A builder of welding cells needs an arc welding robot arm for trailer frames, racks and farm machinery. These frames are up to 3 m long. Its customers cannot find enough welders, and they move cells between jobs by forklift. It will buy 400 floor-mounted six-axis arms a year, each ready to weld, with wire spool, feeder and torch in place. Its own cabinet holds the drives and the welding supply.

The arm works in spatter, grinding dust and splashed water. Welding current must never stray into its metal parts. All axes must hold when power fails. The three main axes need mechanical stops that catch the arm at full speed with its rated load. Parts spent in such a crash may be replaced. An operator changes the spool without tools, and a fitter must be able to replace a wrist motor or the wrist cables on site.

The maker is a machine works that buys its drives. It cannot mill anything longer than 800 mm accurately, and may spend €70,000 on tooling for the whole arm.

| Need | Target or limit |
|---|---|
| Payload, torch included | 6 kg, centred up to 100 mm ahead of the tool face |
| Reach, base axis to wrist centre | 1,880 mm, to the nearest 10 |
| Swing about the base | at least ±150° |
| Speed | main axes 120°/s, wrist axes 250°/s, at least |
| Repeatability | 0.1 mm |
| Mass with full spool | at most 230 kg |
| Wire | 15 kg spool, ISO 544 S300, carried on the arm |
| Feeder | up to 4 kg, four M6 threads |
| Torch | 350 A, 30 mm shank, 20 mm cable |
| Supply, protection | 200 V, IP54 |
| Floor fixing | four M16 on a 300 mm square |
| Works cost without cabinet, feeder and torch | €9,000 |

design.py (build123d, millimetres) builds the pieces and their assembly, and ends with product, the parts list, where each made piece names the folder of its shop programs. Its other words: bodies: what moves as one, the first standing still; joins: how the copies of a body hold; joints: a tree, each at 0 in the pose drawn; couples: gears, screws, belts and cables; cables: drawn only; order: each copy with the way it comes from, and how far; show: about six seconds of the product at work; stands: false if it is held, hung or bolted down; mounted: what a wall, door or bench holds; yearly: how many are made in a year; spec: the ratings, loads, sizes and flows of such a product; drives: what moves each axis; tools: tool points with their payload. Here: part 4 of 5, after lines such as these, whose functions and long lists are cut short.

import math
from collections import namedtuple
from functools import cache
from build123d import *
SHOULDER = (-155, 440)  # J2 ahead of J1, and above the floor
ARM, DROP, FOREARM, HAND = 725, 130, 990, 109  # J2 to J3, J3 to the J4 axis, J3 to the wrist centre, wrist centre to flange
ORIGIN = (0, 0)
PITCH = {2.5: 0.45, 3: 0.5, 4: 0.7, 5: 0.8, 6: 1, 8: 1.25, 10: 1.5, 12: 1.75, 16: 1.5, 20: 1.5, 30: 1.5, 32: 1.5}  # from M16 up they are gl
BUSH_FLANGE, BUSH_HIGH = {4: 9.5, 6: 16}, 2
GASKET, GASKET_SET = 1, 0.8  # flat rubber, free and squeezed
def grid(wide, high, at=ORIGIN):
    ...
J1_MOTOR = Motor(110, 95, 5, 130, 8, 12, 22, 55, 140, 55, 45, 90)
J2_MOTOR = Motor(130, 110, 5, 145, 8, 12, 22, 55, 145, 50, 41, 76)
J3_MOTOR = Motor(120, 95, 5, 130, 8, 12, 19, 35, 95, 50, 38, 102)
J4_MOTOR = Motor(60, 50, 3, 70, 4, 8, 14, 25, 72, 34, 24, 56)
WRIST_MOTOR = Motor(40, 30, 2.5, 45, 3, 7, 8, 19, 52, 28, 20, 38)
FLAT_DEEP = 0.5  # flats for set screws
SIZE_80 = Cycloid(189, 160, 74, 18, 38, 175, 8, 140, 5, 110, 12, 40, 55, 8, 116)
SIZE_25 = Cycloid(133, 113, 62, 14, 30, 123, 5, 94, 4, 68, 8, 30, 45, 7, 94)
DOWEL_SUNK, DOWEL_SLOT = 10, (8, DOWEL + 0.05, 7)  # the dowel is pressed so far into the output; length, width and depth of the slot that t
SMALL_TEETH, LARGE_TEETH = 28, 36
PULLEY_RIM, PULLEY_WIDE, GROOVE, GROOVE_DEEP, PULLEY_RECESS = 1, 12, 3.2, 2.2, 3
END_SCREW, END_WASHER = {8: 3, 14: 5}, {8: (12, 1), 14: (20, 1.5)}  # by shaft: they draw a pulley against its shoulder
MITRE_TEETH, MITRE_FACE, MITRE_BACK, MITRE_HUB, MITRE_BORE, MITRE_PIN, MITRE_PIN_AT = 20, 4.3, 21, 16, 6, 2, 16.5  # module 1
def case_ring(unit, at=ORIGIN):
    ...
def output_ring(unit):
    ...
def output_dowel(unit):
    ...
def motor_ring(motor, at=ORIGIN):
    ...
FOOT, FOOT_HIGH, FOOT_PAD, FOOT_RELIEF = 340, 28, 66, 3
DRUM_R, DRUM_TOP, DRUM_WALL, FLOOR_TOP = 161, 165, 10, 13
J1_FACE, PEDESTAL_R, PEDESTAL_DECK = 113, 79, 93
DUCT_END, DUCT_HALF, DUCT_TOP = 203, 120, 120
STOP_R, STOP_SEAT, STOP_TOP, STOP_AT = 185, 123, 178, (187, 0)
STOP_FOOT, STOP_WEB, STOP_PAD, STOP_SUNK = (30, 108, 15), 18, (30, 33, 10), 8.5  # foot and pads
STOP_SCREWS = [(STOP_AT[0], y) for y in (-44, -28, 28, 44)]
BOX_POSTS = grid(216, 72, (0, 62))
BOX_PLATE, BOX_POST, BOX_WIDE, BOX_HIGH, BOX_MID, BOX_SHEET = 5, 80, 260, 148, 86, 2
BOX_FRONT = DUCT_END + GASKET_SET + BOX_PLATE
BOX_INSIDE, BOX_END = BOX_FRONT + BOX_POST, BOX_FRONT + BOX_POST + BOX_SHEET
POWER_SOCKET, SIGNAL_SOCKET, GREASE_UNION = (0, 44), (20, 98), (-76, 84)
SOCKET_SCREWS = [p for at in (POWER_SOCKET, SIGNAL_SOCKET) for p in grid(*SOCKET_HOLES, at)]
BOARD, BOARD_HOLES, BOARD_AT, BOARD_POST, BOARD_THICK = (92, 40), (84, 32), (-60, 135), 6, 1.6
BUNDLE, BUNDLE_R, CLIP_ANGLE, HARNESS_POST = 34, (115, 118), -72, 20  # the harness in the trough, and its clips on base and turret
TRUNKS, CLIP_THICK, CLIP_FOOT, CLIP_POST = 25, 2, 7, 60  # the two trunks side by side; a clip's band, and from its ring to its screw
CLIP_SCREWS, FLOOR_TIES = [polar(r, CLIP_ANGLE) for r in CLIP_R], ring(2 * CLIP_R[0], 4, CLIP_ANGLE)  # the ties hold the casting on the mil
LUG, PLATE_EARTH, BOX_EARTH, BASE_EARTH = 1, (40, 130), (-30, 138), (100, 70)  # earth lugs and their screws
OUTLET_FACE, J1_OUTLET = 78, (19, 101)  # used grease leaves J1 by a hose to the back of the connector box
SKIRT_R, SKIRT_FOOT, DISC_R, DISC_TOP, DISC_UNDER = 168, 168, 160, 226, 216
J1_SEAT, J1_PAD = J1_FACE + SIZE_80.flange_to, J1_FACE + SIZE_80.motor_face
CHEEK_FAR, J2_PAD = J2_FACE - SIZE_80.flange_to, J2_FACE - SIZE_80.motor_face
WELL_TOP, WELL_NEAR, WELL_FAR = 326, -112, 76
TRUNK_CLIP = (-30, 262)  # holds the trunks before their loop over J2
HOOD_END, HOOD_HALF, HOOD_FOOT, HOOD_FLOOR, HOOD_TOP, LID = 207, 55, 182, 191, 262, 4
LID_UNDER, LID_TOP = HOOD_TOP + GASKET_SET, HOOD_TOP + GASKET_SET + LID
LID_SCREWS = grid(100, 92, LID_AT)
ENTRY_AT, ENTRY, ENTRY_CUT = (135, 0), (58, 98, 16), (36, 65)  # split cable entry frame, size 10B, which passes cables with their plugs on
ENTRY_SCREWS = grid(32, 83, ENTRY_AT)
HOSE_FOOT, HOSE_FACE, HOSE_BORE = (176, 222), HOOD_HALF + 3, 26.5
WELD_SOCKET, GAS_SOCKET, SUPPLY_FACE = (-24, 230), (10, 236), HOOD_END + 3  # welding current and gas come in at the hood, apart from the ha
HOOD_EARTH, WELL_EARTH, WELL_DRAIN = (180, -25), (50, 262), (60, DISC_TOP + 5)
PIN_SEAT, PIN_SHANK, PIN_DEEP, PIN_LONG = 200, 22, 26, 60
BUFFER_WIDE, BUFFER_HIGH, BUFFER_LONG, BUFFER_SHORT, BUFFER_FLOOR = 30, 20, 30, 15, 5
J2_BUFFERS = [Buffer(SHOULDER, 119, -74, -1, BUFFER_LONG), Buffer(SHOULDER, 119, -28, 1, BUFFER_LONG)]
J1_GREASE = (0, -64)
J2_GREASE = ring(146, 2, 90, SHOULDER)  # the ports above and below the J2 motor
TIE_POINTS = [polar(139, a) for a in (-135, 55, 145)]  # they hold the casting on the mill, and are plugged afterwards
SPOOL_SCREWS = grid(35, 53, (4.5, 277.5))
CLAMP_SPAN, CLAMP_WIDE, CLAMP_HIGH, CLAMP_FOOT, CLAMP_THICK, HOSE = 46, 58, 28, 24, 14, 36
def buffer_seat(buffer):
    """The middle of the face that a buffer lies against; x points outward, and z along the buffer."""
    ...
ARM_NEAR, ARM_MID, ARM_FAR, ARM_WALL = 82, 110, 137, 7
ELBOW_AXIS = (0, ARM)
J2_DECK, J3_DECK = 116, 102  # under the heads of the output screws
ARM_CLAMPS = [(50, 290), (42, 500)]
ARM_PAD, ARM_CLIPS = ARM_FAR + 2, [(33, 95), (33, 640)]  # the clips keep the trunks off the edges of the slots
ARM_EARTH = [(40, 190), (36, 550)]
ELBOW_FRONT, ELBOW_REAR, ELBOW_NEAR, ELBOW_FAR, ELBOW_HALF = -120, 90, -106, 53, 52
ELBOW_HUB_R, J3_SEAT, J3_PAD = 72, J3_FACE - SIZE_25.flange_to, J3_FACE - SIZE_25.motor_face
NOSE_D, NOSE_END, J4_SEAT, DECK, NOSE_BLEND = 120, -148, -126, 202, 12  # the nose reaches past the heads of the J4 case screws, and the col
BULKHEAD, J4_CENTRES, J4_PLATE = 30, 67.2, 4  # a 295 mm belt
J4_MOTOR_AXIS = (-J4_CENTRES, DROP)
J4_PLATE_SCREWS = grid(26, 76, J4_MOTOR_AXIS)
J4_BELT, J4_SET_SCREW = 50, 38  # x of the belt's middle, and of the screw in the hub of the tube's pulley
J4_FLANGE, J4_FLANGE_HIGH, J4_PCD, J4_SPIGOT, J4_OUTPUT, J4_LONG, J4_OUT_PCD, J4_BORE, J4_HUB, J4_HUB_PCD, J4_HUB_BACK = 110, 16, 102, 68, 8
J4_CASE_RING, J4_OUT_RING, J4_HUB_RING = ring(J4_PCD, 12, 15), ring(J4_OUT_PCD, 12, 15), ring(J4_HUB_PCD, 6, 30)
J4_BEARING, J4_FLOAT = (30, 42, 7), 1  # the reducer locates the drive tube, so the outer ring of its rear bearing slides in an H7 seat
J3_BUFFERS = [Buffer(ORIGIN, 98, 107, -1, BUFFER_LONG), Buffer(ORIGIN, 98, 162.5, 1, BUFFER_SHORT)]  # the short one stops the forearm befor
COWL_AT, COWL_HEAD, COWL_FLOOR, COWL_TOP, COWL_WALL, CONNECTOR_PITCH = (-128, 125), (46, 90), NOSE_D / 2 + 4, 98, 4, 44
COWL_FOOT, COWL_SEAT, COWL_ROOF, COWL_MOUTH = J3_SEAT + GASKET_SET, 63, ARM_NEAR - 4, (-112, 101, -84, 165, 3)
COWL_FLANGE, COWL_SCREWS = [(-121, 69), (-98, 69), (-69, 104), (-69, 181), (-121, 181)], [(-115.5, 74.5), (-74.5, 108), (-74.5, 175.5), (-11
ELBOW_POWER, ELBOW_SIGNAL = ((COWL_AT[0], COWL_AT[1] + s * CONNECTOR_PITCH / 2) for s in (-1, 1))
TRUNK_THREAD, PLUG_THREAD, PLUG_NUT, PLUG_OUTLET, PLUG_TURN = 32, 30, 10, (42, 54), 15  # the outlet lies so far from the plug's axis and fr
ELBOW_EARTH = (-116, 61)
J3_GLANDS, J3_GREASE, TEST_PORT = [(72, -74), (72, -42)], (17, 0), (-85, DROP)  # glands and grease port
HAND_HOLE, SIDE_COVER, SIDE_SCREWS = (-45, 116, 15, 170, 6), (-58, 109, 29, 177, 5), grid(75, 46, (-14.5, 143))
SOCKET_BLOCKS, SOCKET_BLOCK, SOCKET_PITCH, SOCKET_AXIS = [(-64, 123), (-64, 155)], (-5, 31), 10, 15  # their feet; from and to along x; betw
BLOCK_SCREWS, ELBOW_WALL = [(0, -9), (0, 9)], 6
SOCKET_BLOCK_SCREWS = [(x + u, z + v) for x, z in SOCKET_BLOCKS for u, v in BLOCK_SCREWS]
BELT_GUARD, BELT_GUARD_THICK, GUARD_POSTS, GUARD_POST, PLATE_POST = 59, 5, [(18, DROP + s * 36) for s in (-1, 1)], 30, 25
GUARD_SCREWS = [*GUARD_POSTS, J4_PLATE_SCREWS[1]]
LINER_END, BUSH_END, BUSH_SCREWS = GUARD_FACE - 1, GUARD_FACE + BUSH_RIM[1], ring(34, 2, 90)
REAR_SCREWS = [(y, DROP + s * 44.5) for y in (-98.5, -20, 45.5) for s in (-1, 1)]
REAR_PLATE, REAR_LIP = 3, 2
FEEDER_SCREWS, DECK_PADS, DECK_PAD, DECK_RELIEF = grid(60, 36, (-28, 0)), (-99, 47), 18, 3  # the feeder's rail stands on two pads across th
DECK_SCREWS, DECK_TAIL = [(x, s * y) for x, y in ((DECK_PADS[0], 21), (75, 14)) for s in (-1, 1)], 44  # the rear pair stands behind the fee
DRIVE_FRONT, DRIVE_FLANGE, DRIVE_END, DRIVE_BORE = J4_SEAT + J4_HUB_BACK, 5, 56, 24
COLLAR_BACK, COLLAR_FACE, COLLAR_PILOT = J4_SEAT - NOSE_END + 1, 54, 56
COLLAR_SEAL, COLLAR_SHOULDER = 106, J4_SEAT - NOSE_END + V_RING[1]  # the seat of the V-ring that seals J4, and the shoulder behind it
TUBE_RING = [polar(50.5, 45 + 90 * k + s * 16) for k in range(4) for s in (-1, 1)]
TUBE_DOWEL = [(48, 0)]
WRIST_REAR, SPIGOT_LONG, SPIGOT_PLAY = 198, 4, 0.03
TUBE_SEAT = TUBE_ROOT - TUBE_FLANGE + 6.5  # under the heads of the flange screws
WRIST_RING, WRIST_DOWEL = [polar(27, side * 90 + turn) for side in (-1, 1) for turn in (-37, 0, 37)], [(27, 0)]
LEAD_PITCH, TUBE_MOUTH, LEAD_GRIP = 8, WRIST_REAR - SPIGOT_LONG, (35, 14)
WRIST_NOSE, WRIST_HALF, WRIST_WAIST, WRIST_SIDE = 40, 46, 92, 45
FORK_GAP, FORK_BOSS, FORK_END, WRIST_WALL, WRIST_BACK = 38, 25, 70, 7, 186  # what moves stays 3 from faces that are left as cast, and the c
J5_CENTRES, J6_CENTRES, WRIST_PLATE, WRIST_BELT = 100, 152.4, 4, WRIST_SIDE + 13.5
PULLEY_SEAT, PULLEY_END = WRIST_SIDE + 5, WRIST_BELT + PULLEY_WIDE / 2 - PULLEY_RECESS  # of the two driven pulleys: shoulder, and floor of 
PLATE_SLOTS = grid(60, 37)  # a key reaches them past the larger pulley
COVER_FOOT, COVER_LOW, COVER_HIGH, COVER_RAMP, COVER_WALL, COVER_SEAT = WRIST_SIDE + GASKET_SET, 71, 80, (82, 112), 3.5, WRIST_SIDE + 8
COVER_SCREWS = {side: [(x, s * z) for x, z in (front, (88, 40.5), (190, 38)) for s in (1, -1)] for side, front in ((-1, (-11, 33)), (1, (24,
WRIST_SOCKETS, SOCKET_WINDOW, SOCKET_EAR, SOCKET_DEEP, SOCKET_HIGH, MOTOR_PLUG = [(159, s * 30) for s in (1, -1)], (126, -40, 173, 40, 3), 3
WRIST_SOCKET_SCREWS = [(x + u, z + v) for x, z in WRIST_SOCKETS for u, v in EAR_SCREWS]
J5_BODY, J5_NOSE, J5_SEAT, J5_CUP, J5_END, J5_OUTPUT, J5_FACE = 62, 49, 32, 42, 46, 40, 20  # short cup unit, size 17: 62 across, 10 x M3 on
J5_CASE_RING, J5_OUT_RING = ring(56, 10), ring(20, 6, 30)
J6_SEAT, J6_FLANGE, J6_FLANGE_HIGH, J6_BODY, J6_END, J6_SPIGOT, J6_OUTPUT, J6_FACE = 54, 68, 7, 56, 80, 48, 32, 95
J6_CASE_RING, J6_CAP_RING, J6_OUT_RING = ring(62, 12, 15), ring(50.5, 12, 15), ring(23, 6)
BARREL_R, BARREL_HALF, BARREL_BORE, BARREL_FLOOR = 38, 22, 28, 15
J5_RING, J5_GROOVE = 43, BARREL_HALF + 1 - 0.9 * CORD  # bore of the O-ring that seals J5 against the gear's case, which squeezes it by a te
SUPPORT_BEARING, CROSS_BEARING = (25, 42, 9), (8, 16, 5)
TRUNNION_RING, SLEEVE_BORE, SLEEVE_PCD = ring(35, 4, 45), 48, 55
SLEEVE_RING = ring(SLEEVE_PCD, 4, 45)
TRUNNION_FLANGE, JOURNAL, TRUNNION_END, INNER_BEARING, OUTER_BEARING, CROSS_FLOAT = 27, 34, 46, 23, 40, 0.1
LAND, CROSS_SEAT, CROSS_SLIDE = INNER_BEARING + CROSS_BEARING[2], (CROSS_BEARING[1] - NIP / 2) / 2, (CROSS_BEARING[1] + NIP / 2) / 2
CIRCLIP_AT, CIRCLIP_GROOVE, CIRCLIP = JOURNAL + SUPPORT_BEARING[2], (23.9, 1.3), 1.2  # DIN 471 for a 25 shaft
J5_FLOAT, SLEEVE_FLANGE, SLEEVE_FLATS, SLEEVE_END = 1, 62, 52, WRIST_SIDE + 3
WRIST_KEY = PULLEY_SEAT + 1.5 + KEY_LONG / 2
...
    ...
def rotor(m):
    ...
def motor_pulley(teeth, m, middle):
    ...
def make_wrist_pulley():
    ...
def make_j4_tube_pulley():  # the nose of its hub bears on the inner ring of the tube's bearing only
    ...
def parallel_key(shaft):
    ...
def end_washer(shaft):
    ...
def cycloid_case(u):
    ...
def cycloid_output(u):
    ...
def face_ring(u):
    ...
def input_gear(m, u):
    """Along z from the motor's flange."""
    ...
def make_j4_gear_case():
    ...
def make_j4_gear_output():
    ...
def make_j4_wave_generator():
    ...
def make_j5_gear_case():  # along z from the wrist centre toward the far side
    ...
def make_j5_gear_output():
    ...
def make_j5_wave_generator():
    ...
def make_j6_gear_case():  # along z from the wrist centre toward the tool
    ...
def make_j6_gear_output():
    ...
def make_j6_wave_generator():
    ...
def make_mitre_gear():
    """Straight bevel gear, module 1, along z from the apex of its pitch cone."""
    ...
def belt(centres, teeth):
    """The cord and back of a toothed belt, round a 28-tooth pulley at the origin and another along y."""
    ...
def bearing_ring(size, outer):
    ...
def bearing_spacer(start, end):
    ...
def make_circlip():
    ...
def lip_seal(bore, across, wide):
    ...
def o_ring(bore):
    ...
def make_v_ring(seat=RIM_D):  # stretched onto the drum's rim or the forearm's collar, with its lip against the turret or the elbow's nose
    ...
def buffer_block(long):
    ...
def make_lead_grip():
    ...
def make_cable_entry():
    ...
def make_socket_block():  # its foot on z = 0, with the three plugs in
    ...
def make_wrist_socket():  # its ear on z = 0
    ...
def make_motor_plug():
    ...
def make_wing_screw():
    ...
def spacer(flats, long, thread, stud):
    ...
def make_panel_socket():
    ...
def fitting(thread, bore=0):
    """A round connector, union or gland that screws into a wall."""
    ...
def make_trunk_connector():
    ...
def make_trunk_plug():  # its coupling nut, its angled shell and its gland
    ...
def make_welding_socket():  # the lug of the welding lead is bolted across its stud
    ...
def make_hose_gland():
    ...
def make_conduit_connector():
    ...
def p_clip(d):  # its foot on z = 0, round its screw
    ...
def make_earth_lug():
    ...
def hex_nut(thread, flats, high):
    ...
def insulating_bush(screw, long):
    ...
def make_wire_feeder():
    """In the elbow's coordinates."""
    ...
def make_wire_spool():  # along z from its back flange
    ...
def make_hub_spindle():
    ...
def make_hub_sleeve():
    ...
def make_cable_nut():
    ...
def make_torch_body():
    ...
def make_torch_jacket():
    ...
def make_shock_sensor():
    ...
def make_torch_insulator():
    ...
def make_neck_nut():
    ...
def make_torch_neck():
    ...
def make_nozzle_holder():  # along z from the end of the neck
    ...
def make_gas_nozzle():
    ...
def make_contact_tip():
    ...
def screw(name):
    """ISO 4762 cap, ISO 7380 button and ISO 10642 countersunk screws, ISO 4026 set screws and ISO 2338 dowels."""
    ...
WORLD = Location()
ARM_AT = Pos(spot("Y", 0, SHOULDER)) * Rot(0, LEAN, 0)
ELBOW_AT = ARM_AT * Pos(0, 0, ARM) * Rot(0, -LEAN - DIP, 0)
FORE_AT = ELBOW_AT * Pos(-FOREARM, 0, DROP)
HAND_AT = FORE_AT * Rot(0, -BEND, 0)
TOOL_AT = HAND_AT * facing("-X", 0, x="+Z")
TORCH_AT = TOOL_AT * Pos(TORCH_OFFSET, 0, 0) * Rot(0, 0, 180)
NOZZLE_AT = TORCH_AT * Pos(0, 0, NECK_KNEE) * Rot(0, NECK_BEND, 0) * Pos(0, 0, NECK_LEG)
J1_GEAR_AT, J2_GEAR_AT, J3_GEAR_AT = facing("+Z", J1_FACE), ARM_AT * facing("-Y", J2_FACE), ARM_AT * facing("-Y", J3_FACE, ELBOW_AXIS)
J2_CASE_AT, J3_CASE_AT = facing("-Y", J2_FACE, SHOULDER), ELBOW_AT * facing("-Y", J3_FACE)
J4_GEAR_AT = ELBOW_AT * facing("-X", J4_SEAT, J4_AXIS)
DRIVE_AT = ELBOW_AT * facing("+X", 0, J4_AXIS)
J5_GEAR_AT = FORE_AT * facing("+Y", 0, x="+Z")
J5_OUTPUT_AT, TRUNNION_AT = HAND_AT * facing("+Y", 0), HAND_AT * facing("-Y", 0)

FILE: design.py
J6_INPUT_AT = HAND_AT * facing("-X", 0, x="-Y")
CROSS_AT = HAND_AT * facing("-Y", 0, x="-X") * Rot(0, 0, 180 / MITRE_TEETH)
MOTOR_AT = {1: facing("-Z", J1_PAD), 2: facing("+Y", J2_PAD, SHOULDER, "+Z"), 3: ELBOW_AT * facing("+Y", J3_PAD), 4: ELBOW_AT * facing("+X", BULKHEAD, J4_MOTOR_AXIS),
            5: FORE_AT * facing("+Y", WRIST_SIDE, (J5_CENTRES, 0), "+Z"), 6: FORE_AT * facing("-Y", -WRIST_SIDE, (J6_CENTRES, 0), "-Z")}
MOTORS = {1: J1_MOTOR, 2: J2_MOTOR, 3: J3_MOTOR, 4: J4_MOTOR, 5: WRIST_MOTOR, 6: WRIST_MOTOR}
HUB_AT = facing("-Y", GUARD_BACK - GUARD_SHEET, SPOOL_AT)
STRIP_AT = facing("-Y", WELL_NEAR + STRIP_SHEET, STRIP_KNEE) * Rot(0, 0, STRIP_ANGLE - STRIP_FOLD)
BOARD_PLACE = facing("+X", BOX_FRONT + BOARD_POST, BOARD_AT)
EYE_AT = STRIP_AT * facing("+Y", STRIP_BEND + STRIP_SHEET, STRIP_EYE_AT)
CLIPS_AT = [facing("+Z", FLOOR_TOP, CLIP_SCREWS[0]) * Rot(0, 0, CLIP_ANGLE), facing("-Z", DISC_UNDER - HARNESS_POST, CLIP_SCREWS[1]) * Rot(0, 0, -CLIP_ANGLE)]
TRUNK_CLIPS_AT = [facing("+Y", WELL_FAR + CLIP_POST, TRUNK_CLIP, "-Z"), *(ARM_AT * facing("+Y", ARM_FAR, at) for at in ARM_CLIPS)]
LUGS_AT = {"plate": facing("+X", BOX_FRONT, PLATE_EARTH), "box": facing("-X", BOX_INSIDE, BOX_EARTH, "-Y"), "base": facing("+Z", FLOOR_TOP, BASE_EARTH),
           "hood": facing("+Z", HOOD_FLOOR, HOOD_EARTH, "-X"), "lid": facing("-Z", LID_UNDER, HOOD_EARTH, "+Y"), "well": facing("+Y", WELL_FAR, WELL_EARTH, "+Z"),
           "arm foot": ARM_AT * facing("+Y", ARM_FAR, ARM_EARTH[0], "-Z"), "arm head": ARM_AT * facing("+Y", ARM_FAR, ARM_EARTH[1], "+Z"),
           "elbow": ELBOW_AT * facing("+Y", ELBOW_FAR - 1, ELBOW_EARTH, "-X")}
CLAMPS_AT = [*(ARM_AT * facing("+Y", ARM_PAD, at, "+Z") for at in ARM_CLAMPS), ELBOW_AT * facing("+Z", RAIL_TOP, (RAIL_CLAMP, 0))]
CLAMP_BODIES = ["lower arm", "lower arm", "elbow"]
BUFFERS_AT = [*(buffer_seat(b) for b in J2_BUFFERS), *(ELBOW_AT * buffer_seat(b) for b in J3_BUFFERS)]
CONNECTORS_AT = [ELBOW_AT * facing("+Y", COWL_TOP, at) * Rot(0, 0, PLUG_TURN) for at in (ELBOW_POWER, ELBOW_SIGNAL)]
WRIST_SOCKETS_AT = [FORE_AT * facing("+Y", WRIST_SIDE, at) for at in WRIST_SOCKETS]
J4_PULLEY, WRIST_PULLEY = J4_BELT - BULKHEAD, WRIST_BELT - WRIST_SIDE  # the belts' middles over the motors' flanges
WASHERS_AT = {"J5 rotor": MOTOR_AT[5] * Pos(0, 0, WRIST_PULLEY + PULLEY_WIDE / 2), "J5 input": J5_GEAR_AT * Pos(0, 0, PULLEY_END),
              "J6 rotor": MOTOR_AT[6] * Pos(0, 0, WRIST_PULLEY + PULLEY_WIDE / 2), "J6 cross shaft": CROSS_AT * Pos(0, 0, PULLEY_END)}
J4_WASHER_AT = MOTOR_AT[4] * Pos(0, 0, J4_PULLEY + PULLEY_WIDE / 2)
GASKET_BITE = (GASKET - GASKET_SET) / 2
SIDE_TOP = J3_SEAT + GASKET_SET + REAR_PLATE

# Screws, plugs and dowels: body, standard part, frame, the side that it is driven from, the level under its head, points.
# Cap screws are class 12.9. All screws go in with thread-locking compound, and plugs with thread sealant.
Set = namedtuple("Set", "body part frame side level points")
SETS = {
    "J1 output": Set("base", "ISO4762 M12x40", WORLD, "-Z", PEDESTAL_DECK, output_ring(SIZE_80)),
    "J1 dowel": Set("base", "ISO2338 6x16", J1_GEAR_AT, "-Z", DOWEL_SUNK, output_dowel(SIZE_80)),
    "floor plugs": Set("base", "ISO4026 M8x8", WORLD, "-Z", FOOT_RELIEF + 1, FLOOR_TIES[1:]),
    "J1 grease": Set("turret", "ISO4026 M8x8", WORLD, "+Z", DISC_TOP, [J1_GREASE]),
    "tie plugs": Set("turret", "ISO4026 M8x8", WORLD, "+Z", DISC_TOP - 1, TIE_POINTS),
    "stop block": Set("base", "ISO4762 M8x20", WORLD, "+Z", STOP_SEAT + STOP_FOOT[2] - STOP_SUNK, STOP_SCREWS),
    "base clip": Set("base", "ISO4762 M8x12", CLIPS_AT[0], "+Z", CLIP_THICK, [ORIGIN]),
    "turret clip": Set("turret", "ISO4762 M8x12", CLIPS_AT[1], "+Z", CLIP_THICK, [ORIGIN]),
    **{f"trunk clip {k + 1}": Set(body, "ISO4762 M8x12", at, "+Z", CLIP_THICK, [ORIGIN]) for k, (body, at) in enumerate(zip(("turret", "lower arm", "lower arm"), TRUNK_CLIPS_AT))},
    "plate earth": Set("base", "ISO7380 M5x6", LUGS_AT["plate"], "+Z", LUG, [ORIGIN]),
    "lid earth": Set("turret", "ISO7380 M5x10", WORLD, "+Z", LID_TOP, [HOOD_EARTH]),
    "box earth": Set("base", "ISO7380 M5x8", WORLD, "+X", BOX_END, [BOX_EARTH]),
    **{f"{lug} earth": Set(body, "ISO7380 M5x8", LUGS_AT[lug], "+Z", LUG, [ORIGIN])
       for lug, body in (("base", "base"), ("hood", "turret"), ("well", "turret"), ("arm foot", "lower arm"), ("arm head", "lower arm"), ("elbow", "elbow"))},
    "box": Set("base", "ISO7380 M6x10", WORLD, "+X", BOX_END, BOX_POSTS),
    "sockets": Set("base", "ISO4762 M4x10", WORLD, "+X", BOX_END + 4, SOCKET_SCREWS),
    "board": Set("base", "ISO7380 M3x6", BOARD_PLACE, "+Z", BOARD_THICK, grid(*BOARD_HOLES)),
    "J1 case": Set("turret", "ISO4762 M8x35", J1_GEAR_AT, "-Z", SIZE_80.flange_from, case_ring(SIZE_80)),
    "J2 case": Set("turret", "ISO4762 M8x35", J2_CASE_AT, "-Z", SIZE_80.flange_from, case_ring(SIZE_80)),
    "J3 case": Set("elbow", "ISO4762 M5x30", J3_CASE_AT, "-Z", SIZE_25.flange_from, case_ring(SIZE_25)),
    **{f"J{k} motor": Set(body, "ISO4762 M8x25", MOTOR_AT[k], "-Z", -MOTORS[k].flange, motor_ring(MOTORS[k])) for k, body in ((1, "turret"), (2, "turret"), (3, "elbow"))},
    **{f"J{k} gear": Set(f"J{k} rotor", "ISO4762 M6x25", MOTOR_AT[k], "+Z", MOTORS[k].shaft_long + 12, [ORIGIN]) for k in (1, 2, 3)},
    "J2 case grease": Set("turret", "ISO4026 M8x8", WORLD, "-Y", -10, J2_GREASE),
    **{f"buffer {k + 1}": Set(body, "ISO7380 M5x16", at, "+Z", BUFFER_FLOOR, [ORIGIN]) for k, (body, at) in enumerate(zip(("turret", "turret", "elbow", "elbow"), BUFFERS_AT))},
    "lid": Set("turret", "ISO4762 M5x12", WORLD, "+Z", LID_TOP, LID_SCREWS),
    "entry frame": Set("turret", "ISO4762 M4x20", WORLD, "+Z", LID_TOP + ENTRY[2], ENTRY_SCREWS),
    "spool bracket": Set("turret", "ISO10642 M8x20", WORLD, "-Y", GUARD_BACK, SPOOL_SCREWS),
    "hub": Set("turret", "ISO4762 M6x18", WORLD, "+Y", WELL_NEAR, HUB_SCREWS),
    "strip": Set("turret", "ISO4762 M5x12", WORLD, "+Y", WELL_NEAR + STRIP_SHEET, STRIP_SCREWS),
    "J2 output": Set("lower arm", "ISO4762 M12x40", ARM_AT, "+Y", J2_DECK, output_ring(SIZE_80)),
    "J3 output": Set("lower arm", "ISO4762 M8x30", ARM_AT * Pos(0, 0, ARM), "+Y", J3_DECK, output_ring(SIZE_25)),
    "J2 dowel": Set("lower arm", "ISO2338 6x16", J2_GEAR_AT, "-Z", DOWEL_SUNK, output_dowel(SIZE_80)),
    "J3 dowel": Set("lower arm", "ISO2338 6x16", J3_GEAR_AT, "-Z", DOWEL_SUNK, output_dowel(SIZE_25)),
    "J2 grease": Set("lower arm", "ISO4026 M10x10", ARM_AT, "+Y", J2_DECK + 2, [ORIGIN]),
    "J3 grease": Set("lower arm", "ISO4026 M10x10", ARM_AT, "+Y", J3_DECK + 2, [ELBOW_AXIS]),
    **{f"clamp {k + 1}": Set(body, "ISO4762 M5x65", at, "+Z", 2 * CLAMP_HIGH, [(0, s * CLAMP_SPAN / 2) for s in (-1, 1)]) for k, (body, at) in enumerate(zip(CLAMP_BODIES, CLAMPS_AT))},
    "side cover": Set("elbow", "ISO7380 M4x12", ELBOW_AT, "+Y", SIDE_TOP, SIDE_SCREWS),
    "cowl": Set("elbow", "ISO4762 M4x14", ELBOW_AT, "+Y", COWL_SEAT, COWL_SCREWS),
    "socket blocks": Set("elbow", "ISO7380 M3x16", ELBOW_AT, "+Y", J3_SEAT, SOCKET_BLOCK_SCREWS),
    "belt guard": Set("elbow", "ISO7380 M5x12", ELBOW_AT, "+X", BELT_GUARD + BELT_GUARD_THICK, GUARD_SCREWS),
    "liner bush": Set("elbow", "ISO7380 M3x10", DRIVE_AT, "+Z", BUSH_END, BUSH_SCREWS),
    "J4 case": Set("elbow", "ISO4762 M4x25", J4_GEAR_AT, "+Z", J4_FLANGE_HIGH, J4_CASE_RING),
    "J4 motor": Set("elbow", "ISO4762 M4x12", MOTOR_AT[4], "-Z", -J4_MOTOR.flange, motor_ring(J4_MOTOR)),
    "J4 plate": Set("elbow", "ISO4762 M5x16", ELBOW_AT, "+X", BULKHEAD + J4_PLATE, [at for at in J4_PLATE_SCREWS if at not in GUARD_SCREWS]),
    "access plug": Set("elbow", "ISO4026 M10x6", ELBOW_AT, "+Y", ELBOW_FAR, [(J4_SET_SCREW, DROP)]),
    "test plug": Set("elbow", "ISO4026 M5x6", ELBOW_AT, "-Y", ELBOW_NEAR, [TEST_PORT]),
    "J3 case grease": Set("elbow", "ISO4026 M8x8", ELBOW_AT, "+X", ELBOW_HUB_R - 1, [J3_GREASE]),
    "rear plate": Set("elbow", "ISO7380 M4x12", ELBOW_AT, "+X", ELBOW_REAR + GASKET_SET + REAR_PLATE, REAR_SCREWS),
    "feeder": Set("elbow", "ISO4762 M6x25", ELBOW_AT, "-Z", DECK + FEEDER_BUSH - BUSH_HIGH, FEEDER_SCREWS),
    "deck": Set("elbow", "ISO4762 M6x25", ELBOW_AT, "+Z", RAIL_TOP - 7, DECK_SCREWS),
    "drive tube": Set("J4 input", "ISO4762 M3x12", DRIVE_AT, "+Z", DRIVE_FRONT + DRIVE_FLANGE, J4_HUB_RING),
    "J4 tube pulley": Set("J4 input", "ISO4026 M4x8", DRIVE_AT, "+X", J4_BEARING[0] / 2 - FLAT_DEEP + 8, [(0, J4_SET_SCREW)]),
    "J4 motor pulley": Set("J4 rotor", "ISO7380 M5x12", J4_WASHER_AT, "+Z", END_WASHER[J4_MOTOR.shaft][1], [ORIGIN]),
    "J4 output": Set("forearm", "ISO4762 M4x16", J4_GEAR_AT, "+Z", COLLAR_FACE - 5, J4_OUT_RING),
    "tube": Set("forearm", "ISO4762 M6x35", FORE_AT, "-X", TUBE_SEAT, TUBE_RING),
    "tube dowel": Set("forearm", "ISO2338 4x12", J4_GEAR_AT, "+Z", COLLAR_FACE - 7, TUBE_DOWEL),
    "wrist dowel": Set("forearm", "ISO2338 4x12", FORE_AT, "-X", WRIST_REAR + 7, WRIST_DOWEL),
    "wrist housing": Set("forearm", "ISO4762 M6x25", FORE_AT, "-X", WRIST_BACK, WRIST_RING),
    "wrist plugs": Set("forearm", "ISO4026 M12x6", FORE_AT, "-X", FORK_END, WRIST_RING),
    "J5 case": Set("forearm", "ISO4762 M3x20", J5_GEAR_AT, "+Z", J5_END, J5_CASE_RING),
    "bearing sleeve": Set("forearm", "ISO7380 M3x10", FORE_AT, "-Y", -SLEEVE_END, SLEEVE_RING),
    **{f"J{k} motor": Set("forearm", "ISO4762 M3x12", MOTOR_AT[k], "-Z", -WRIST_MOTOR.flange, motor_ring(WRIST_MOTOR)) for k in (5, 6)},
    **{f"J{k} plate": Set("forearm", "ISO7380 M4x12", MOTOR_AT[k], "+Z", WRIST_PLATE, PLATE_SLOTS) for k in (5, 6)},
    "near cover": Set("forearm", "ISO4762 M4x14", FORE_AT, "-Y", -COVER_SEAT, COVER_SCREWS[-1]),
    "wrist sockets": Set("forearm", "ISO7380 M3x10", FORE_AT, "+Y", WRIST_SIDE + SOCKET_EAR, WRIST_SOCKET_SCREWS),
    "far cover": Set("forearm", "ISO4762 M4x14", FORE_AT, "+Y", COVER_SEAT, COVER_SCREWS[1]),
    **{f"{body} pulley": Set(body, "ISO7380 M3x8", at, "+Z", END_WASHER[WRIST_MOTOR.shaft][1], [ORIGIN]) for body, at in WASHERS_AT.items()},
    "J5 output": Set("wrist", "ISO4762 M4x12", HAND_AT, "-Y", BARREL_FLOOR, J5_OUT_RING),
    "trunnion": Set("wrist", "ISO4762 M3x10", TRUNNION_AT, "+Z", TRUNNION_FLANGE, TRUNNION_RING),
    "J6 case": Set("wrist", "ISO4762 M3x14", TOOL_AT, "+Z", J6_SEAT + J6_FLANGE_HIGH, J6_CASE_RING),
    "seal cap": Set("wrist", "ISO4762 M2.5x8", TOOL_AT, "+Z", J6_END + 3, J6_CAP_RING),
    "J6 output": Set("flange", "ISO4762 M4x14", TOOL_AT, "+Z", TOOL_FLOOR - FLANGE_SUNK, J6_OUT_RING),
    "tool": Set("flange", "ISO4762 M4x25", TOOL_AT, "+Z", BRACKET_BACK + BRACKET_THICK - TOOL_BUSH + BUSH_HIGH, TOOL_RING),
    "torch clamp": Set("flange", "ISO10642 M5x20", TOOL_AT, "-X", BRACKET_KNEE - BRACKET_THICK, TORCH_SCREWS),
    "clamp dowels": Set("flange", "ISO2338 4x12", TOOL_AT, "-X", BRACKET_KNEE + 7, CLAMP_DOWELS),
    "torch pin": Set("flange", "ISO2338 4x12", TOOL_AT, "+Z", BRACKET_TOE - 8, [(TORCH_OFFSET - TORCH_PIN, 0)]),
    "torch": Set("flange", "ISO4026 M8x8", TOOL_AT, "-Y", -TORCH_SHANK / 2 + 2 * FLAT_DEEP - 8, [(TORCH_OFFSET, CLAMP_MID)]),
}
KINDS = {"ISO4762": "Cap screw", "ISO7380": "Button screw", "ISO10642": "Countersunk screw", "ISO4026": "Set screw", "ISO2338": "Dowel"}


def title(part):
    return f"{KINDS[part.split()[0]]} {part.split()[1]}"


def fasteners(part):
    return [s.frame * facing(s.side, s.level, at) * screw(part) for s in SETS.values() if s.part == part for at in s.points]


def names(key):
    """The copies of one set."""
    part, keys = SETS[key].part, list(SETS)
    first = sum(len(SETS[k].points) for k in keys[:keys.index(key)] if SETS[k].part == part)
    return [f"{title(part)}-{first + k + 1}" for k in range(len(SETS[key].points))]


def point(frame, *p):
    return [round(v, 3) for v in (frame * Pos(*p)).position]


def toward(frame, side):
    v = way(side) if isinstance(side, str) else Vector(side).normalized()
    return [round(c, 6) for c in (frame * Pos(v)).position - frame.position]


if __name__ == "__main__":
    case_80, output_80, gear_80 = cycloid_case(SIZE_80), cycloid_output(SIZE_80), input_gear(J2_MOTOR, SIZE_80)
    seal_80, case_seal_80, face_seal_80 = lip_seal(SIZE_80.hub, SIZE_80.seal, SIZE_80.seal_wide), o_ring(SIZE_80.body - 4), o_ring(face_ring(SIZE_80))
    wrist_motor = [make(WRIST_MOTOR) for make in (stator, brake, encoder, rotor)]

    long_buffer, stop_pad, hose_clamp = buffer_block(BUFFER_LONG), make_stop_pad(), make_hose_clamp()
    wrist_pulley, wrist_washer, wrist_plate = make_wrist_pulley(), end_washer(WRIST_MOTOR.shaft), make_wrist_motor_plate()
    mitre_gear, gear_pin = make_mitre_gear(), body_of((MITRE_PIN, -MITRE_HUB / 2, MITRE_HUB / 2))
    box_post, board_post, guard_post = spacer(10, BOX_POST, 6, 14), spacer(5.5, BOARD_POST, 3, 4), spacer(8, GUARD_POST, 5, 10)
    panel_socket, socket_block, connector, gland = make_panel_socket(), make_socket_block(), make_trunk_connector(), fitting(20, 12)
    trunk_plug, wrist_socket, motor_plug = make_trunk_plug(), make_wrist_socket(), make_motor_plug()
    harness_clip, trunk_clip, earth_lug, socket_nut = p_clip(BUNDLE), p_clip(TRUNKS), make_earth_lug(), hex_nut(4, 7, 3.2)
    earth_nut, tool_bush, feeder_bush = hex_nut(5, 8, 4.7), insulating_bush(4, 10), insulating_bush(6, 12)
    cross_inner, cross_outer = bearing_ring(CROSS_BEARING, False), bearing_ring(CROSS_BEARING, True)
    assembly = Compound(children=[
        make_base(),  # Base-1
        make_stop_block(),  # Stop block-1
        *[facing(side, s * STOP_WEB / 2, (STOP_AT[0], STOP_TOP - STOP_PAD[1] / 2)) * stop_pad for side, s in (("+Y", 1), ("-Y", -1))],  # Stop pad
        Pos(0, 0, DRUM_TOP) * make_v_ring(),  # V-ring-1
        facing("+X", DUCT_END - GASKET_BITE) * make_duct_gasket(),  # Duct gasket-1
        facing("+X", DUCT_END + GASKET_SET) * make_box_plate(),  # Box plate-1
        facing("+X", BOX_FRONT) * make_box_gasket(),  # Box gasket-1
        *[facing("+X", BOX_FRONT, at) * box_post for at in BOX_POSTS],  # Box post
        make_connector_box(),  # Connector box-1
        facing("+X", BOX_END, POWER_SOCKET) * panel_socket,  # Panel socket-1
        facing("+X", BOX_END, SIGNAL_SOCKET) * panel_socket,  # Signal socket-1
        *[facing("-X", BOX_INSIDE, at) * socket_nut for at in SOCKET_SCREWS],  # Nut M4
        *[facing("+X", BOX_FRONT, at) * board_post for at in grid(*BOARD_HOLES, BOARD_AT)],  # Board post
        BOARD_PLACE * make_battery_board(),  # Battery board-1
        facing("+X", OUTLET_FACE, J1_OUTLET) * fitting(8, 5),  # Grease outlet-1
        facing("+X", BOX_END, GREASE_UNION) * fitting(16),  # Grease union-1
        facing("-X", BOX_INSIDE, GREASE_UNION) * hex_nut(16, 20, 4),  # Panel nut M16-1
        *[at * earth_lug for at in LUGS_AT.values()],  # Earth lug
        *[LUGS_AT[lug] * Pos(0, 0, LUG) * earth_nut for lug in ("box", "lid")],  # Nut M5
        *[at * harness_clip for at in CLIPS_AT],  # Harness clip
        *[at * trunk_clip for at in TRUNK_CLIPS_AT],  # Trunk clip
        facing("-Z", DISC_UNDER, CLIP_SCREWS[1]) * spacer(13, HARNESS_POST, 8, 10),  # Harness post-1
        facing("+Y", WELL_FAR, TRUNK_CLIP) * spacer(13, CLIP_POST, 8, 10),  # Clip post-1
        make_turret(),  # Turret-1
        J1_GEAR_AT * case_80,  # J1 reducer case-1
        J1_GEAR_AT * output_80,  # J1 reducer output-1
        MOTOR_AT[1] * gear_80,  # J1 input gear-1
        MOTOR_AT[1] * stator(J1_MOTOR),  # J1 motor stator-1
        MOTOR_AT[1] * brake(J1_MOTOR),  # J1 motor brake-1
        MOTOR_AT[1] * encoder(J1_MOTOR),  # J1 motor encoder-1
        MOTOR_AT[1] * rotor(J1_MOTOR),  # J1 motor rotor-1
        J2_CASE_AT * case_80,  # J2 reducer case-1
        J2_GEAR_AT * output_80,  # J2 reducer output-1
        MOTOR_AT[2] * gear_80,  # J2 input gear-1
        MOTOR_AT[2] * stator(J2_MOTOR),  # J2 motor stator-1
        MOTOR_AT[2] * brake(J2_MOTOR),  # J2 motor brake-1
        MOTOR_AT[2] * encoder(J2_MOTOR),  # J2 motor encoder-1
        MOTOR_AT[2] * rotor(J2_MOTOR),  # J2 motor rotor-1
        *[MOTOR_AT[k] * Pos(0, 0, MOTORS[k].pilot_high + 3 + SIZE_80.seal_wide) * Rot(180, 0, 0) * seal_80 for k in (1, 2)],  # Lip seal 40
        *[at * Pos(0, 0, SIZE_80.flange_to + 9) * case_seal_80 for at in (J1_GEAR_AT, J2_CASE_AT)],  # O-ring 156
        *[at * Pos(0, 0, 1) * face_seal_80 for at in (J1_GEAR_AT, J2_GEAR_AT)],  # O-ring 56
        Pos(-STOP_R, 0, PIN_SEAT) * make_stop_pin(),  # Stop pin-1
        *[at * long_buffer for at in BUFFERS_AT[:3]],  # Long buffer
        BUFFERS_AT[3] * buffer_block(BUFFER_SHORT),  # Short buffer-1
        Pos(0, 0, HOOD_TOP - GASKET_BITE) * make_lid_gasket(),  # Lid gasket-1
        Pos(0, 0, LID_UNDER) * make_hood_lid(),  # Hood lid-1
        Pos(0, 0, LID_TOP) * make_cable_entry(),  # Cable entry-1
        facing("+X", SUPPLY_FACE, WELD_SOCKET) * make_welding_socket(),  # Welding socket-1
        facing("+X", SUPPLY_FACE, GAS_SOCKET) * fitting(16, 6),  # Gas union-1
        facing("+Y", HOSE_FACE, HOSE_FOOT) * make_hose_gland(),  # Hose gland-1
        facing("-Y", WELL_NEAR) * make_spool_bracket(),  # Spool bracket-1
        facing("-Y", GUARD_BACK) * make_guard_back(),  # Guard back-1
        facing("-Y", GUARD_BACK, SPOOL_AT) * Rot(0, 0, GUARD_GAP[1]) * make_guard_band(),  # Guard band-1
        STRIP_AT * make_guide_strip(),  # Guide strip-1
        EYE_AT * make_conduit_connector(),  # Conduit connector-1
        HUB_AT * make_hub_spindle(),  # Hub spindle-1
        HUB_AT * make_hub_sleeve(),  # Hub sleeve-1
        facing("-Y", SPOOL_BACK, SPOOL_AT) * make_wire_spool(),  # Wire spool-1
        facing("-Y", SPOOL_BACK - SPOOL_WIDE, SPOOL_AT) * make_spool_retainer(),  # Spool retainer-1
        facing("-Y", SPOOL_BACK - SPOOL_WIDE + RETAINER_FLOOR, SPOOL_AT) * make_wing_screw(),  # Wing screw-1
        ARM_AT * make_lower_arm(),  # Lower arm-1
        *[at * half * hose_clamp for at in CLAMPS_AT for half in (Location(), Pos(0, 0, 2 * CLAMP_HIGH) * Rot(180, 0, 0))],  # Hose clamp
        ELBOW_AT * make_elbow_housing(),  # Elbow housing-1
        J3_CASE_AT * cycloid_case(SIZE_25),  # J3 reducer case-1
        J3_GEAR_AT * cycloid_output(SIZE_25),  # J3 reducer output-1
        MOTOR_AT[3] * input_gear(J3_MOTOR, SIZE_25),  # J3 input gear-1
        MOTOR_AT[3] * stator(J3_MOTOR),  # J3 motor stator-1
        MOTOR_AT[3] * brake(J3_MOTOR),  # J3 motor brake-1
        MOTOR_AT[3] * encoder(J3_MOTOR),  # J3 motor encoder-1
        MOTOR_AT[3] * rotor(J3_MOTOR),  # J3 motor rotor-1
        MOTOR_AT[3] * Pos(0, 0, J3_MOTOR.pilot_high + 3 + SIZE_25.seal_wide) * Rot(180, 0, 0) * lip_seal(SIZE_25.hub, SIZE_25.seal, SIZE_25.seal_wide),  # Lip seal 30-1
        J3_CASE_AT * Pos(0, 0, SIZE_25.flange_to + 9) * o_ring(SIZE_25.body - 4),  # O-ring 109-1
        J3_GEAR_AT * Pos(0, 0, 1) * o_ring(face_ring(SIZE_25)),  # O-ring 46-1
        ELBOW_AT * facing("-Y", J3_SEAT + GASKET - GASKET_BITE) * make_cowl_gasket(),  # Cowl gasket-1
        ELBOW_AT * make_connector_cowl(),  # Connector cowl-1
        CONNECTORS_AT[0] * connector,  # Trunk connector-1
        CONNECTORS_AT[1] * connector,  # Signal connector-1
        CONNECTORS_AT[0] * trunk_plug,  # Trunk plug-1
        CONNECTORS_AT[1] * trunk_plug,  # Signal plug-1
        *[ELBOW_AT * facing("-Y", ELBOW_FAR - ELBOW_WALL, at) * socket_block for at in SOCKET_BLOCKS],  # Socket block
        ELBOW_AT * facing("-Y", J3_SEAT + GASKET - GASKET_BITE) * make_side_gasket(),  # Side gasket-1
        ELBOW_AT * facing("-Y", SIDE_TOP) * make_side_cover(),  # Side cover-1
        *[ELBOW_AT * facing("-Z", DROP - ELBOW_HALF + 2, at) * gland for at in J3_GLANDS],  # Cable gland
        J4_GEAR_AT * make_j4_gear_case(),  # J4 reducer case-1
        J4_GEAR_AT * make_j4_gear_output(),  # J4 reducer output-1
        J4_GEAR_AT * make_j4_wave_generator(),  # J4 wave generator-1
        DRIVE_AT * make_drive_tube(),  # Drive tube-1
        DRIVE_AT * Pos(0, 0, BULKHEAD - J4_BEARING[2]) * bearing_ring(J4_BEARING, False),  # Tube bearing inner-1
        DRIVE_AT * Pos(0, 0, BULKHEAD - J4_BEARING[2]) * bearing_ring(J4_BEARING, True),  # Tube bearing outer-1
        DRIVE_AT * Pos(0, 0, J4_BELT) * parallel_key(J4_BEARING[0]),  # Tube key-1
        DRIVE_AT * make_j4_tube_pulley(),  # J4 tube pulley-1
        MOTOR_AT[4] * motor_pulley(SMALL_TEETH, J4_MOTOR, J4_PULLEY),  # J4 motor pulley-1
        J4_WASHER_AT * end_washer(J4_MOTOR.shaft),  # End washer M5-1
        MOTOR_AT[4] * Pos(0, 0, J4_PULLEY) * Rot(0, 0, -90) * belt(J4_CENTRES, LARGE_TEETH),  # J4 belt-1
        *[ELBOW_AT * facing("+X", BELT_GUARD - GUARD_POST, at) * guard_post for at in GUARD_POSTS],  # Guard post
        ELBOW_AT * facing("+X", BELT_GUARD - PLATE_POST, GUARD_SCREWS[-1]) * spacer(8, PLATE_POST, 5, 14),  # Plate post-1
        ELBOW_AT * facing("+X", BELT_GUARD) * make_belt_guard(),  # Belt guard-1
        DRIVE_AT * make_liner_bush(),  # Liner bush-1
        ELBOW_AT * facing("+X", BULKHEAD) * make_j4_motor_plate(),  # J4 motor plate-1
        MOTOR_AT[4] * stator(J4_MOTOR),  # J4 motor stator-1
        MOTOR_AT[4] * brake(J4_MOTOR),  # J4 motor brake-1
        MOTOR_AT[4] * encoder(J4_MOTOR),  # J4 motor encoder-1
        MOTOR_AT[4] * rotor(J4_MOTOR),  # J4 motor rotor-1
        ELBOW_AT * facing("+X", ELBOW_REAR - GASKET_BITE) * make_rear_gasket(),  # Rear gasket-1
        ELBOW_AT * facing("+X", ELBOW_REAR + GASKET_SET) * make_rear_plate(),  # Rear plate-1
        ELBOW_AT * make_feeder_bracket(),  # Feeder bracket-1
        ELBOW_AT * Pos(0, 0, RAIL_TOP) * make_feeder_insulator(),  # Feeder insulator-1
        *[ELBOW_AT * facing("-Z", DECK + FEEDER_BUSH, at) * feeder_bush for at in FEEDER_SCREWS],  # Insulating bush M6
        ELBOW_AT * make_wire_feeder(),  # Wire feeder-1
        J4_GEAR_AT * make_forearm_collar(),  # Forearm collar-1
        J4_GEAR_AT * Pos(0, 0, COLLAR_SHOULDER) * Rot(180, 0, 0) * make_v_ring(COLLAR_SEAL),  # Collar V-ring-1
        J4_GEAR_AT * make_lead_liner(),  # Lead liner-1
        FORE_AT * make_forearm_tube(),  # Forearm tube-1
        FORE_AT * facing("+X", TUBE_MOUTH) * make_lead_grip(),  # Lead grip-1
        FORE_AT * make_wrist_housing(),  # Wrist housing-1
        *[MOTOR_AT[k] * wrist_motor[0] for k in (5, 6)],  # Wrist motor stator
        *[MOTOR_AT[k] * wrist_motor[1] for k in (5, 6)],  # Wrist motor brake
        *[MOTOR_AT[k] * wrist_motor[2] for k in (5, 6)],  # Wrist motor encoder
        *[MOTOR_AT[k] * wrist_motor[3] for k in (5, 6)],  # Wrist motor rotor
        *[MOTOR_AT[k] * wrist_plate for k in (5, 6)],  # Wrist motor plate
        *[at * wrist_socket for at in WRIST_SOCKETS_AT],  # Wrist socket
        *[at * Pos(s * SOCKET_PITCH / 2, 0, 0) * motor_plug for at in WRIST_SOCKETS_AT for s in (-1, 1)],  # Motor plug
        MOTOR_AT[5] * motor_pulley(SMALL_TEETH, WRIST_MOTOR, WRIST_PULLEY),  # J5 motor pulley-1
        MOTOR_AT[6] * motor_pulley(LARGE_TEETH, WRIST_MOTOR, WRIST_PULLEY),  # J6 motor pulley-1
        *[at * wrist_pulley for at in (J5_GEAR_AT, CROSS_AT)],  # Wrist pulley
        *[at * wrist_washer for at in WASHERS_AT.values()],  # End washer M3
        FORE_AT * facing("+Y", WRIST_BELT, x="+Z") * belt(J5_CENTRES, SMALL_TEETH),  # J5 belt-1
        FORE_AT * facing("-Y", -WRIST_BELT, x="-Z") * belt(J6_CENTRES, LARGE_TEETH),  # J6 belt-1
        J5_GEAR_AT * make_j5_gear_case(),  # J5 reducer case-1
        J5_OUTPUT_AT * make_j5_gear_output(),  # J5 reducer output-1
        J5_GEAR_AT * make_j5_wave_generator(),  # J5 wave generator-1
        FORE_AT * facing("-Y", 0) * make_bearing_sleeve(),  # Bearing sleeve-1
        FORE_AT * facing("-Y", -WRIST_SIDE + GASKET_BITE) * make_near_gasket(),  # Near gasket-1
        FORE_AT * facing("+Y", WRIST_SIDE - GASKET_BITE) * make_far_gasket(),  # Far gasket-1
        FORE_AT * make_near_cover(),  # Near cover-1
        FORE_AT * make_far_cover(),  # Far cover-1
        HAND_AT * make_wrist_body(),  # Wrist body-1
        HAND_AT * facing("+Y", (J5_GROOVE + BARREL_HALF + 1) / 2) * o_ring(J5_RING),  # O-ring 43-1
        TRUNNION_AT * make_trunnion(),  # Trunnion-1
        TRUNNION_AT * Pos(0, 0, JOURNAL) * bearing_ring(SUPPORT_BEARING, False),  # Support bearing inner-1
        TRUNNION_AT * Pos(0, 0, JOURNAL) * bearing_ring(SUPPORT_BEARING, True),  # Support bearing outer-1
        TRUNNION_AT * Pos(0, 0, CIRCLIP_AT) * make_circlip(),  # Circlip-1
        CROSS_AT * make_cross_shaft(),  # Cross shaft-1
        CROSS_AT * bearing_spacer(LAND, OUTER_BEARING),  # Inner spacer-1
        CROSS_AT * bearing_spacer(OUTER_BEARING + CROSS_BEARING[2], PULLEY_SEAT),  # Spacer sleeve-1
        CROSS_AT * Pos(0, 0, WRIST_KEY) * parallel_key(WRIST_MOTOR.shaft),  # Cross key-1
        *[CROSS_AT * Pos(0, 0, z) * cross_inner for z in (INNER_BEARING, OUTER_BEARING)],  # Cross bearing inner
        *[CROSS_AT * Pos(0, 0, z) * cross_outer for z in (INNER_BEARING, OUTER_BEARING)],  # Cross bearing outer
        *[at * mitre_gear for at in (CROSS_AT, J6_INPUT_AT)],  # Mitre gear
        *[at * facing("+X", 0, (0, MITRE_PIN_AT)) * gear_pin for at in (CROSS_AT, J6_INPUT_AT)],  # Gear pin
        TOOL_AT * make_j6_gear_case(),  # J6 reducer case-1
        TOOL_AT * make_j6_gear_output(),  # J6 reducer output-1
        J6_INPUT_AT * make_j6_wave_generator(),  # J6 wave generator-1
        TOOL_AT * make_seal_cap(),  # Seal cap-1
        TOOL_AT * Pos(0, 0, 88 - J6_SEAL[2]) * lip_seal(*J6_SEAL),  # Lip seal 32-1
        TOOL_AT * make_tool_flange(),  # Tool flange-1
        TOOL_AT * make_insulating_disc(),  # Insulating disc-1
        TOOL_AT * facing("+Z", TOOL_FLOOR - 6, TOOL_DOWEL[0]) * screw("ISO2338 4x20"),  # Insulating pin-1
        *[TOOL_AT * facing("+Z", BRACKET_BACK + BRACKET_THICK - TOOL_BUSH, at) * tool_bush for at in TOOL_RING],  # Insulating bush M4
        TOOL_AT * make_torch_bracket(),  # Torch bracket-1
        TOOL_AT * make_torch_clamp(),  # Torch clamp-1
        TORCH_AT * make_cable_nut(),  # Cable nut-1
        TORCH_AT * make_torch_body(),  # Torch body-1
        TORCH_AT * make_torch_jacket(),  # Torch jacket-1
        TORCH_AT * make_shock_sensor(),  # Shock sensor-1
        TORCH_AT * make_torch_insulator(),  # Torch insulator-1
        TORCH_AT * make_neck_nut(),  # Neck nut-1
        TORCH_AT * make_torch_neck(),  # Torch neck-1
        NOZZLE_AT * make_nozzle_holder(),  # Nozzle holder-1
        NOZZLE_AT * make_gas_nozzle(),  # Gas nozzle-1
        NOZZLE_AT * make_contact_tip(),  # Contact tip-1
        *fasteners("ISO10642 M5x20"),  # Countersunk screw M5x20
        *fasteners("ISO10642 M8x20"),  # Countersunk screw M8x20
        *fasteners("ISO2338 4x12"),  # Dowel 4x12
        *fasteners("ISO2338 6x16"),  # Dowel 6x16
        *fasteners("ISO4026 M4x8"),  # Set screw M4x8
        *fasteners("ISO4026 M5x6"),  # Set screw M5x6
        *fasteners("ISO4026 M8x8"),  # Set screw M8x8
        *fasteners("ISO4026 M10x6"),  # Set screw M10x6
        *fasteners("ISO4026 M10x10"),  # Set screw M10x10
        *fasteners("ISO4026 M12x6"),  # Set screw M12x6
        *fasteners("ISO4762 M2.5x8"),  # Cap screw M2.5x8
        *fasteners("ISO4762 M3x10"),  # Cap screw M3x10
        *fasteners("ISO4762 M3x12"),  # Cap screw M3x12
        *fasteners("ISO4762 M3x14"),  # Cap screw M3x14
        *fasteners("ISO4762 M3x20"),  # Cap screw M3x20
        *fasteners("ISO4762 M4x10"),  # Cap screw M4x10
        *fasteners("ISO4762 M4x12"),  # Cap screw M4x12
        *fasteners("ISO4762 M4x14"),  # Cap screw M4x14
        *fasteners("ISO4762 M4x16"),  # Cap screw M4x16
        *fasteners("ISO4762 M4x20"),  # Cap screw M4x20
        *fasteners("ISO4762 M4x25"),  # Cap screw M4x25
        *fasteners("ISO4762 M5x12"),  # Cap screw M5x12
        *fasteners("ISO4762 M5x16"),  # Cap screw M5x16
        *fasteners("ISO4762 M5x30"),  # Cap screw M5x30
        *fasteners("ISO4762 M5x65"),  # Cap screw M5x65
        *fasteners("ISO4762 M6x18"),  # Cap screw M6x18
        *fasteners("ISO4762 M6x25"),  # Cap screw M6x25
        *fasteners("ISO4762 M6x35"),  # Cap screw M6x35
        *fasteners("ISO4762 M8x12"),  # Cap screw M8x12
        *fasteners("ISO4762 M8x20"),  # Cap screw M8x20
        *fasteners("ISO4762 M8x25"),  # Cap screw M8x25
        *fasteners("ISO4762 M8x30"),  # Cap screw M8x30
        *fasteners("ISO4762 M8x35"),  # Cap screw M8x35
        *fasteners("ISO4762 M12x40"),  # Cap screw M12x40
        *fasteners("ISO7380 M3x6"),  # Button screw M3x6
        *fasteners("ISO7380 M3x8"),  # Button screw M3x8
        *fasteners("ISO7380 M3x10"),  # Button screw M3x10
        *fasteners("ISO7380 M3x16"),  # Button screw M3x16
        *fasteners("ISO7380 M4x12"),  # Button screw M4x12
        *fasteners("ISO7380 M5x6"),  # Button screw M5x6
        *fasteners("ISO7380 M5x8"),  # Button screw M5x8
        *fasteners("ISO7380 M5x10"),  # Button screw M5x10
        *fasteners("ISO7380 M5x12"),  # Button screw M5x12
        *fasteners("ISO7380 M5x16"),  # Button screw M5x16
        *fasteners("ISO7380 M6x10"),  # Button screw M6x10
    ])


# ================================================================ product
YELLOW, BLACK, GREY = "#e9e536 paint", "#28292b paint", "#5c5d5f paint"
IRON, CAST_AL, AL, STEEL, SHAFT_STEEL = "ductile iron", "aluminium A356", "aluminium 6061-T6", "mild steel S235", "steel C45"
MADE = {
    "Base": (IRON, YELLOW), "Turret": (IRON, YELLOW), "Lower arm": (IRON, YELLOW), "Elbow housing": (CAST_AL, YELLOW), "Forearm tube": (CAST_AL, YELLOW),
    "Wrist housing": (CAST_AL, YELLOW), "Near cover": (CAST_AL, YELLOW), "Far cover": (CAST_AL, YELLOW), "Wrist body": (CAST_AL, YELLOW),
    "Stop block": (STEEL, YELLOW), "Stop pin": ("alloy steel 42CrMo4", YELLOW), "Box plate": (STEEL, YELLOW), "Connector box": ("steel DC01", YELLOW), "Hood lid": (STEEL, YELLOW),
    "Battery board": ("FR4", "green plastic"), "Spool bracket": (STEEL, GREY), "Guard back": ("steel DC01", "#3c3d3c paint"), "Guard band": ("steel DC01", "#3c3d3c paint"),
    "Guide strip": (STEEL, GREY), "Spool retainer": ("acetal (POM)", "black plastic"), "Hose clamp": (AL, "aluminium"), "Drive tube": (SHAFT_STEEL, "blackened steel"),
    "Belt guard": ("acetal (POM)", "black plastic"), "Side cover": ("aluminium 5052-H32", YELLOW), "J4 motor plate": (STEEL, "zinc steel"), "Wrist motor plate": (STEEL, "zinc steel"),
    "Rear gasket": ("rubber NBR", "black rubber"), "Near gasket": ("rubber NBR", "black rubber"), "Far gasket": ("rubber NBR", "black rubber"), "Rear plate": ("aluminium 5052-H32", YELLOW),
    "Feeder bracket": (AL, "aluminium"), "Feeder insulator": ("acetal (POM)", "#c9cbd2 plastic"), "Forearm collar": (AL, YELLOW), "Lead liner": ("stainless steel 304", "stainless steel"), "Bearing sleeve": (SHAFT_STEEL, "blackened steel"),
    "Trunnion": (SHAFT_STEEL, "blackened steel"), "Cross shaft": (SHAFT_STEEL, "blackened steel"), "Seal cap": (AL, YELLOW), "Tool flange": (SHAFT_STEEL, "nickel"),
    "Insulating disc": ("phenolic laminate", "#c9cbd2 plastic"), "Torch bracket": (AL, "aluminium"), "Torch clamp": (AL, "aluminium"), "Box gasket": ("foam", "black rubber"),
    "Connector cowl": (CAST_AL, YELLOW), "Liner bush": ("acetal (POM)", "black plastic"),
    **{name: ("rubber NBR", "black rubber") for name in ("Stop pad", "Duct gasket", "Lid gasket", "Side gasket", "Cowl gasket")},
}


def unit(name, finish, grams=None, material="steel", threads=()):
    return {"bought": name, "finish": finish, "material": material, **({"grams": grams} if grams else {}), **({"threads": list(threads)} if threads else {})}


def thread(d, start, end, points=(ORIGIN,), male=False, axis="Z", pitch=None):
    return [{"male": male, "d": d, "pitch": pitch or PITCH[d], "from": list(spot(axis, start, at)), "to": list(spot(axis, end, at))} for at in points]


def end_thread(shaft, end):
    return thread(END_SCREW[shaft], end, end - 2 * END_SCREW[shaft] - 2)


def post(size, long, stud, grams):
    return unit(f"hexagon spacer M{size} x {long}, male and female", "zinc steel", grams, threads=thread(size, 0, -stud, male=True) + thread(size, long, long - 2 * size))


def stock_pulley(teeth, bore, rims, more=""):
    return unit(f"toothed pulley HTD {teeth}-5M-09 {'with two rims' if rims else 'without rims'}, bore {bore} H7 with keyway{more}", "aluminium", None, "aluminium")


def motor_pieces(name, m, rating, grams):
    large = m.frame > 100
    sold = f"AC servo motor {rating}, {m.frame} flange, with keyed shaft, 24 V brake, thermal protector and 17-bit multi-turn encoder" + ("" if large else ", on flying leads with keyed plugs")
    return {f"{name} motor stator": unit(sold, BLACK, round(grams * 0.56)),
            f"{name} motor brake": unit(sold, BLACK, round(grams * 0.18)), f"{name} motor encoder": unit(sold, BLACK, round(grams * 0.04), "aluminium"),
            f"{name} motor rotor": unit(sold, "steel", round(grams * 0.22), threads=thread(6, m.shaft_long, m.shaft_long - 18) if large else end_thread(m.shaft, m.shaft_long))}


def cycloid_pieces(name, u, sold, grams):
    return {f"{name} reducer case": unit(sold, "blackened steel", round(grams * 0.35)), f"{name} input gear": unit(sold, "steel", round(grams * 0.05)),
            f"{name} reducer output": unit(sold, "steel", round(grams * 0.6), threads=thread(u.out_screw, 0, 2 * u.out_screw + 2, output_ring(u)))}


def wave_pieces(name, sold, grams, finish, case_threads, output_threads, input_threads):
    return {f"{name} reducer case": unit(sold, finish, grams[0], threads=case_threads), f"{name} reducer output": unit(sold, "steel", grams[1], threads=output_threads),
            f"{name} wave generator": unit(sold, "steel", grams[2], threads=input_threads)}


TORCH = "air-cooled robot MIG torch 350 A, 25 degree neck, with shock sensor"
POLES = {"Trunk": "4 x 25 A + 20 x 10 A", "Signal": "24 poles, screened"}
BOUGHT = {
    **motor_pieces("J1", J1_MOTOR, "200 V 2 kW, 6.4 N m", 9000), **motor_pieces("J2", J2_MOTOR, "200 V 2 kW, 9.5 N m", 11500), **motor_pieces("J3", J3_MOTOR, "200 V 1.3 kW, 4.1 N m", 6400),
    **motor_pieces("J4", J4_MOTOR, "200 V 400 W, 1.27 N m", 1700), **motor_pieces("Wrist", WRIST_MOTOR, "200 V 100 W, 0.32 N m", 680),
    **cycloid_pieces("J1", SIZE_80, "cycloidal reducer size 80, 101:1, with main bearings and input gear", 9700),
    **cycloid_pieces("J2", SIZE_80, "cycloidal reducer size 80, 129:1, with main bearings and input gear", 9700),
    **cycloid_pieces("J3", SIZE_25, "cycloidal reducer size 25, 81:1, with main bearings and input gear", 4000),

    **wave_pieces("J4", "hollow strain wave gear size 25, 50:1, with crossed-roller bearing", (650, 900, 350), "blackened steel", (), thread(4, J4_LONG, J4_LONG - 12, J4_OUT_RING), thread(3, -J4_HUB_BACK, 9 - J4_HUB_BACK, J4_HUB_RING)),
    **wave_pieces("J5", "short strain wave gear size 17, 80:1, with crossed-roller bearing and input shaft", (330, 120, 70), "blackened steel", (), thread(4, J5_FACE, J5_FACE + 10, J5_OUT_RING),
                  end_thread(WRIST_MOTOR.shaft, PULLEY_END - 0.5)),
    **wave_pieces("J6", "strain wave gear size 14, 50:1, with crossed-roller bearing and input shaft", (350, 160, 70), YELLOW, thread(2.5, J6_END, J6_END - 7, J6_CAP_RING), thread(4, J6_FACE, J6_FACE - 10, J6_OUT_RING), ()),
    "Mitre gear": unit("hardened mitre gear, module 1, 20 teeth, bore 6, cross-drilled", "blackened steel", 19),
    "Gear pin": unit("coiled spring pin ISO 8750 2 x 16", "steel"),
    "J4 motor pulley": stock_pulley(SMALL_TEETH, 14, True), "Wrist pulley": stock_pulley(SMALL_TEETH, 8, True, " and recess"),
    "J5 motor pulley": stock_pulley(SMALL_TEETH, 8, False), "J6 motor pulley": stock_pulley(LARGE_TEETH, 8, False),
    "J4 tube pulley": {**stock_pulley(LARGE_TEETH, 30, False, " and set screw thread"), "threads": thread(4, J4_BEARING[0] / 2 + 7, J4_BEARING[0] / 2, [(0, J4_SET_SCREW)], axis="X")},
    "Tube key": unit("parallel key DIN 6885 A 3 x 3 x 8", "steel"), "Cross key": unit("parallel key DIN 6885 A 2 x 2 x 8", "steel"),
    "End washer M3": unit("wide washer 3.2 x 12 x 1", "zinc steel"), "End washer M5": unit("wide washer 5.2 x 20 x 1.5", "zinc steel"), "Spacer sleeve": unit("bearing spacer 8 x 10 x 5", "steel"),
    "Inner spacer": unit("ground bearing spacer 8 x 10 x 12", "steel"), "Circlip": {**unit("circlip DIN 471 25 x 1.2", "blackened steel", None, "spring steel"), "flexible": True},
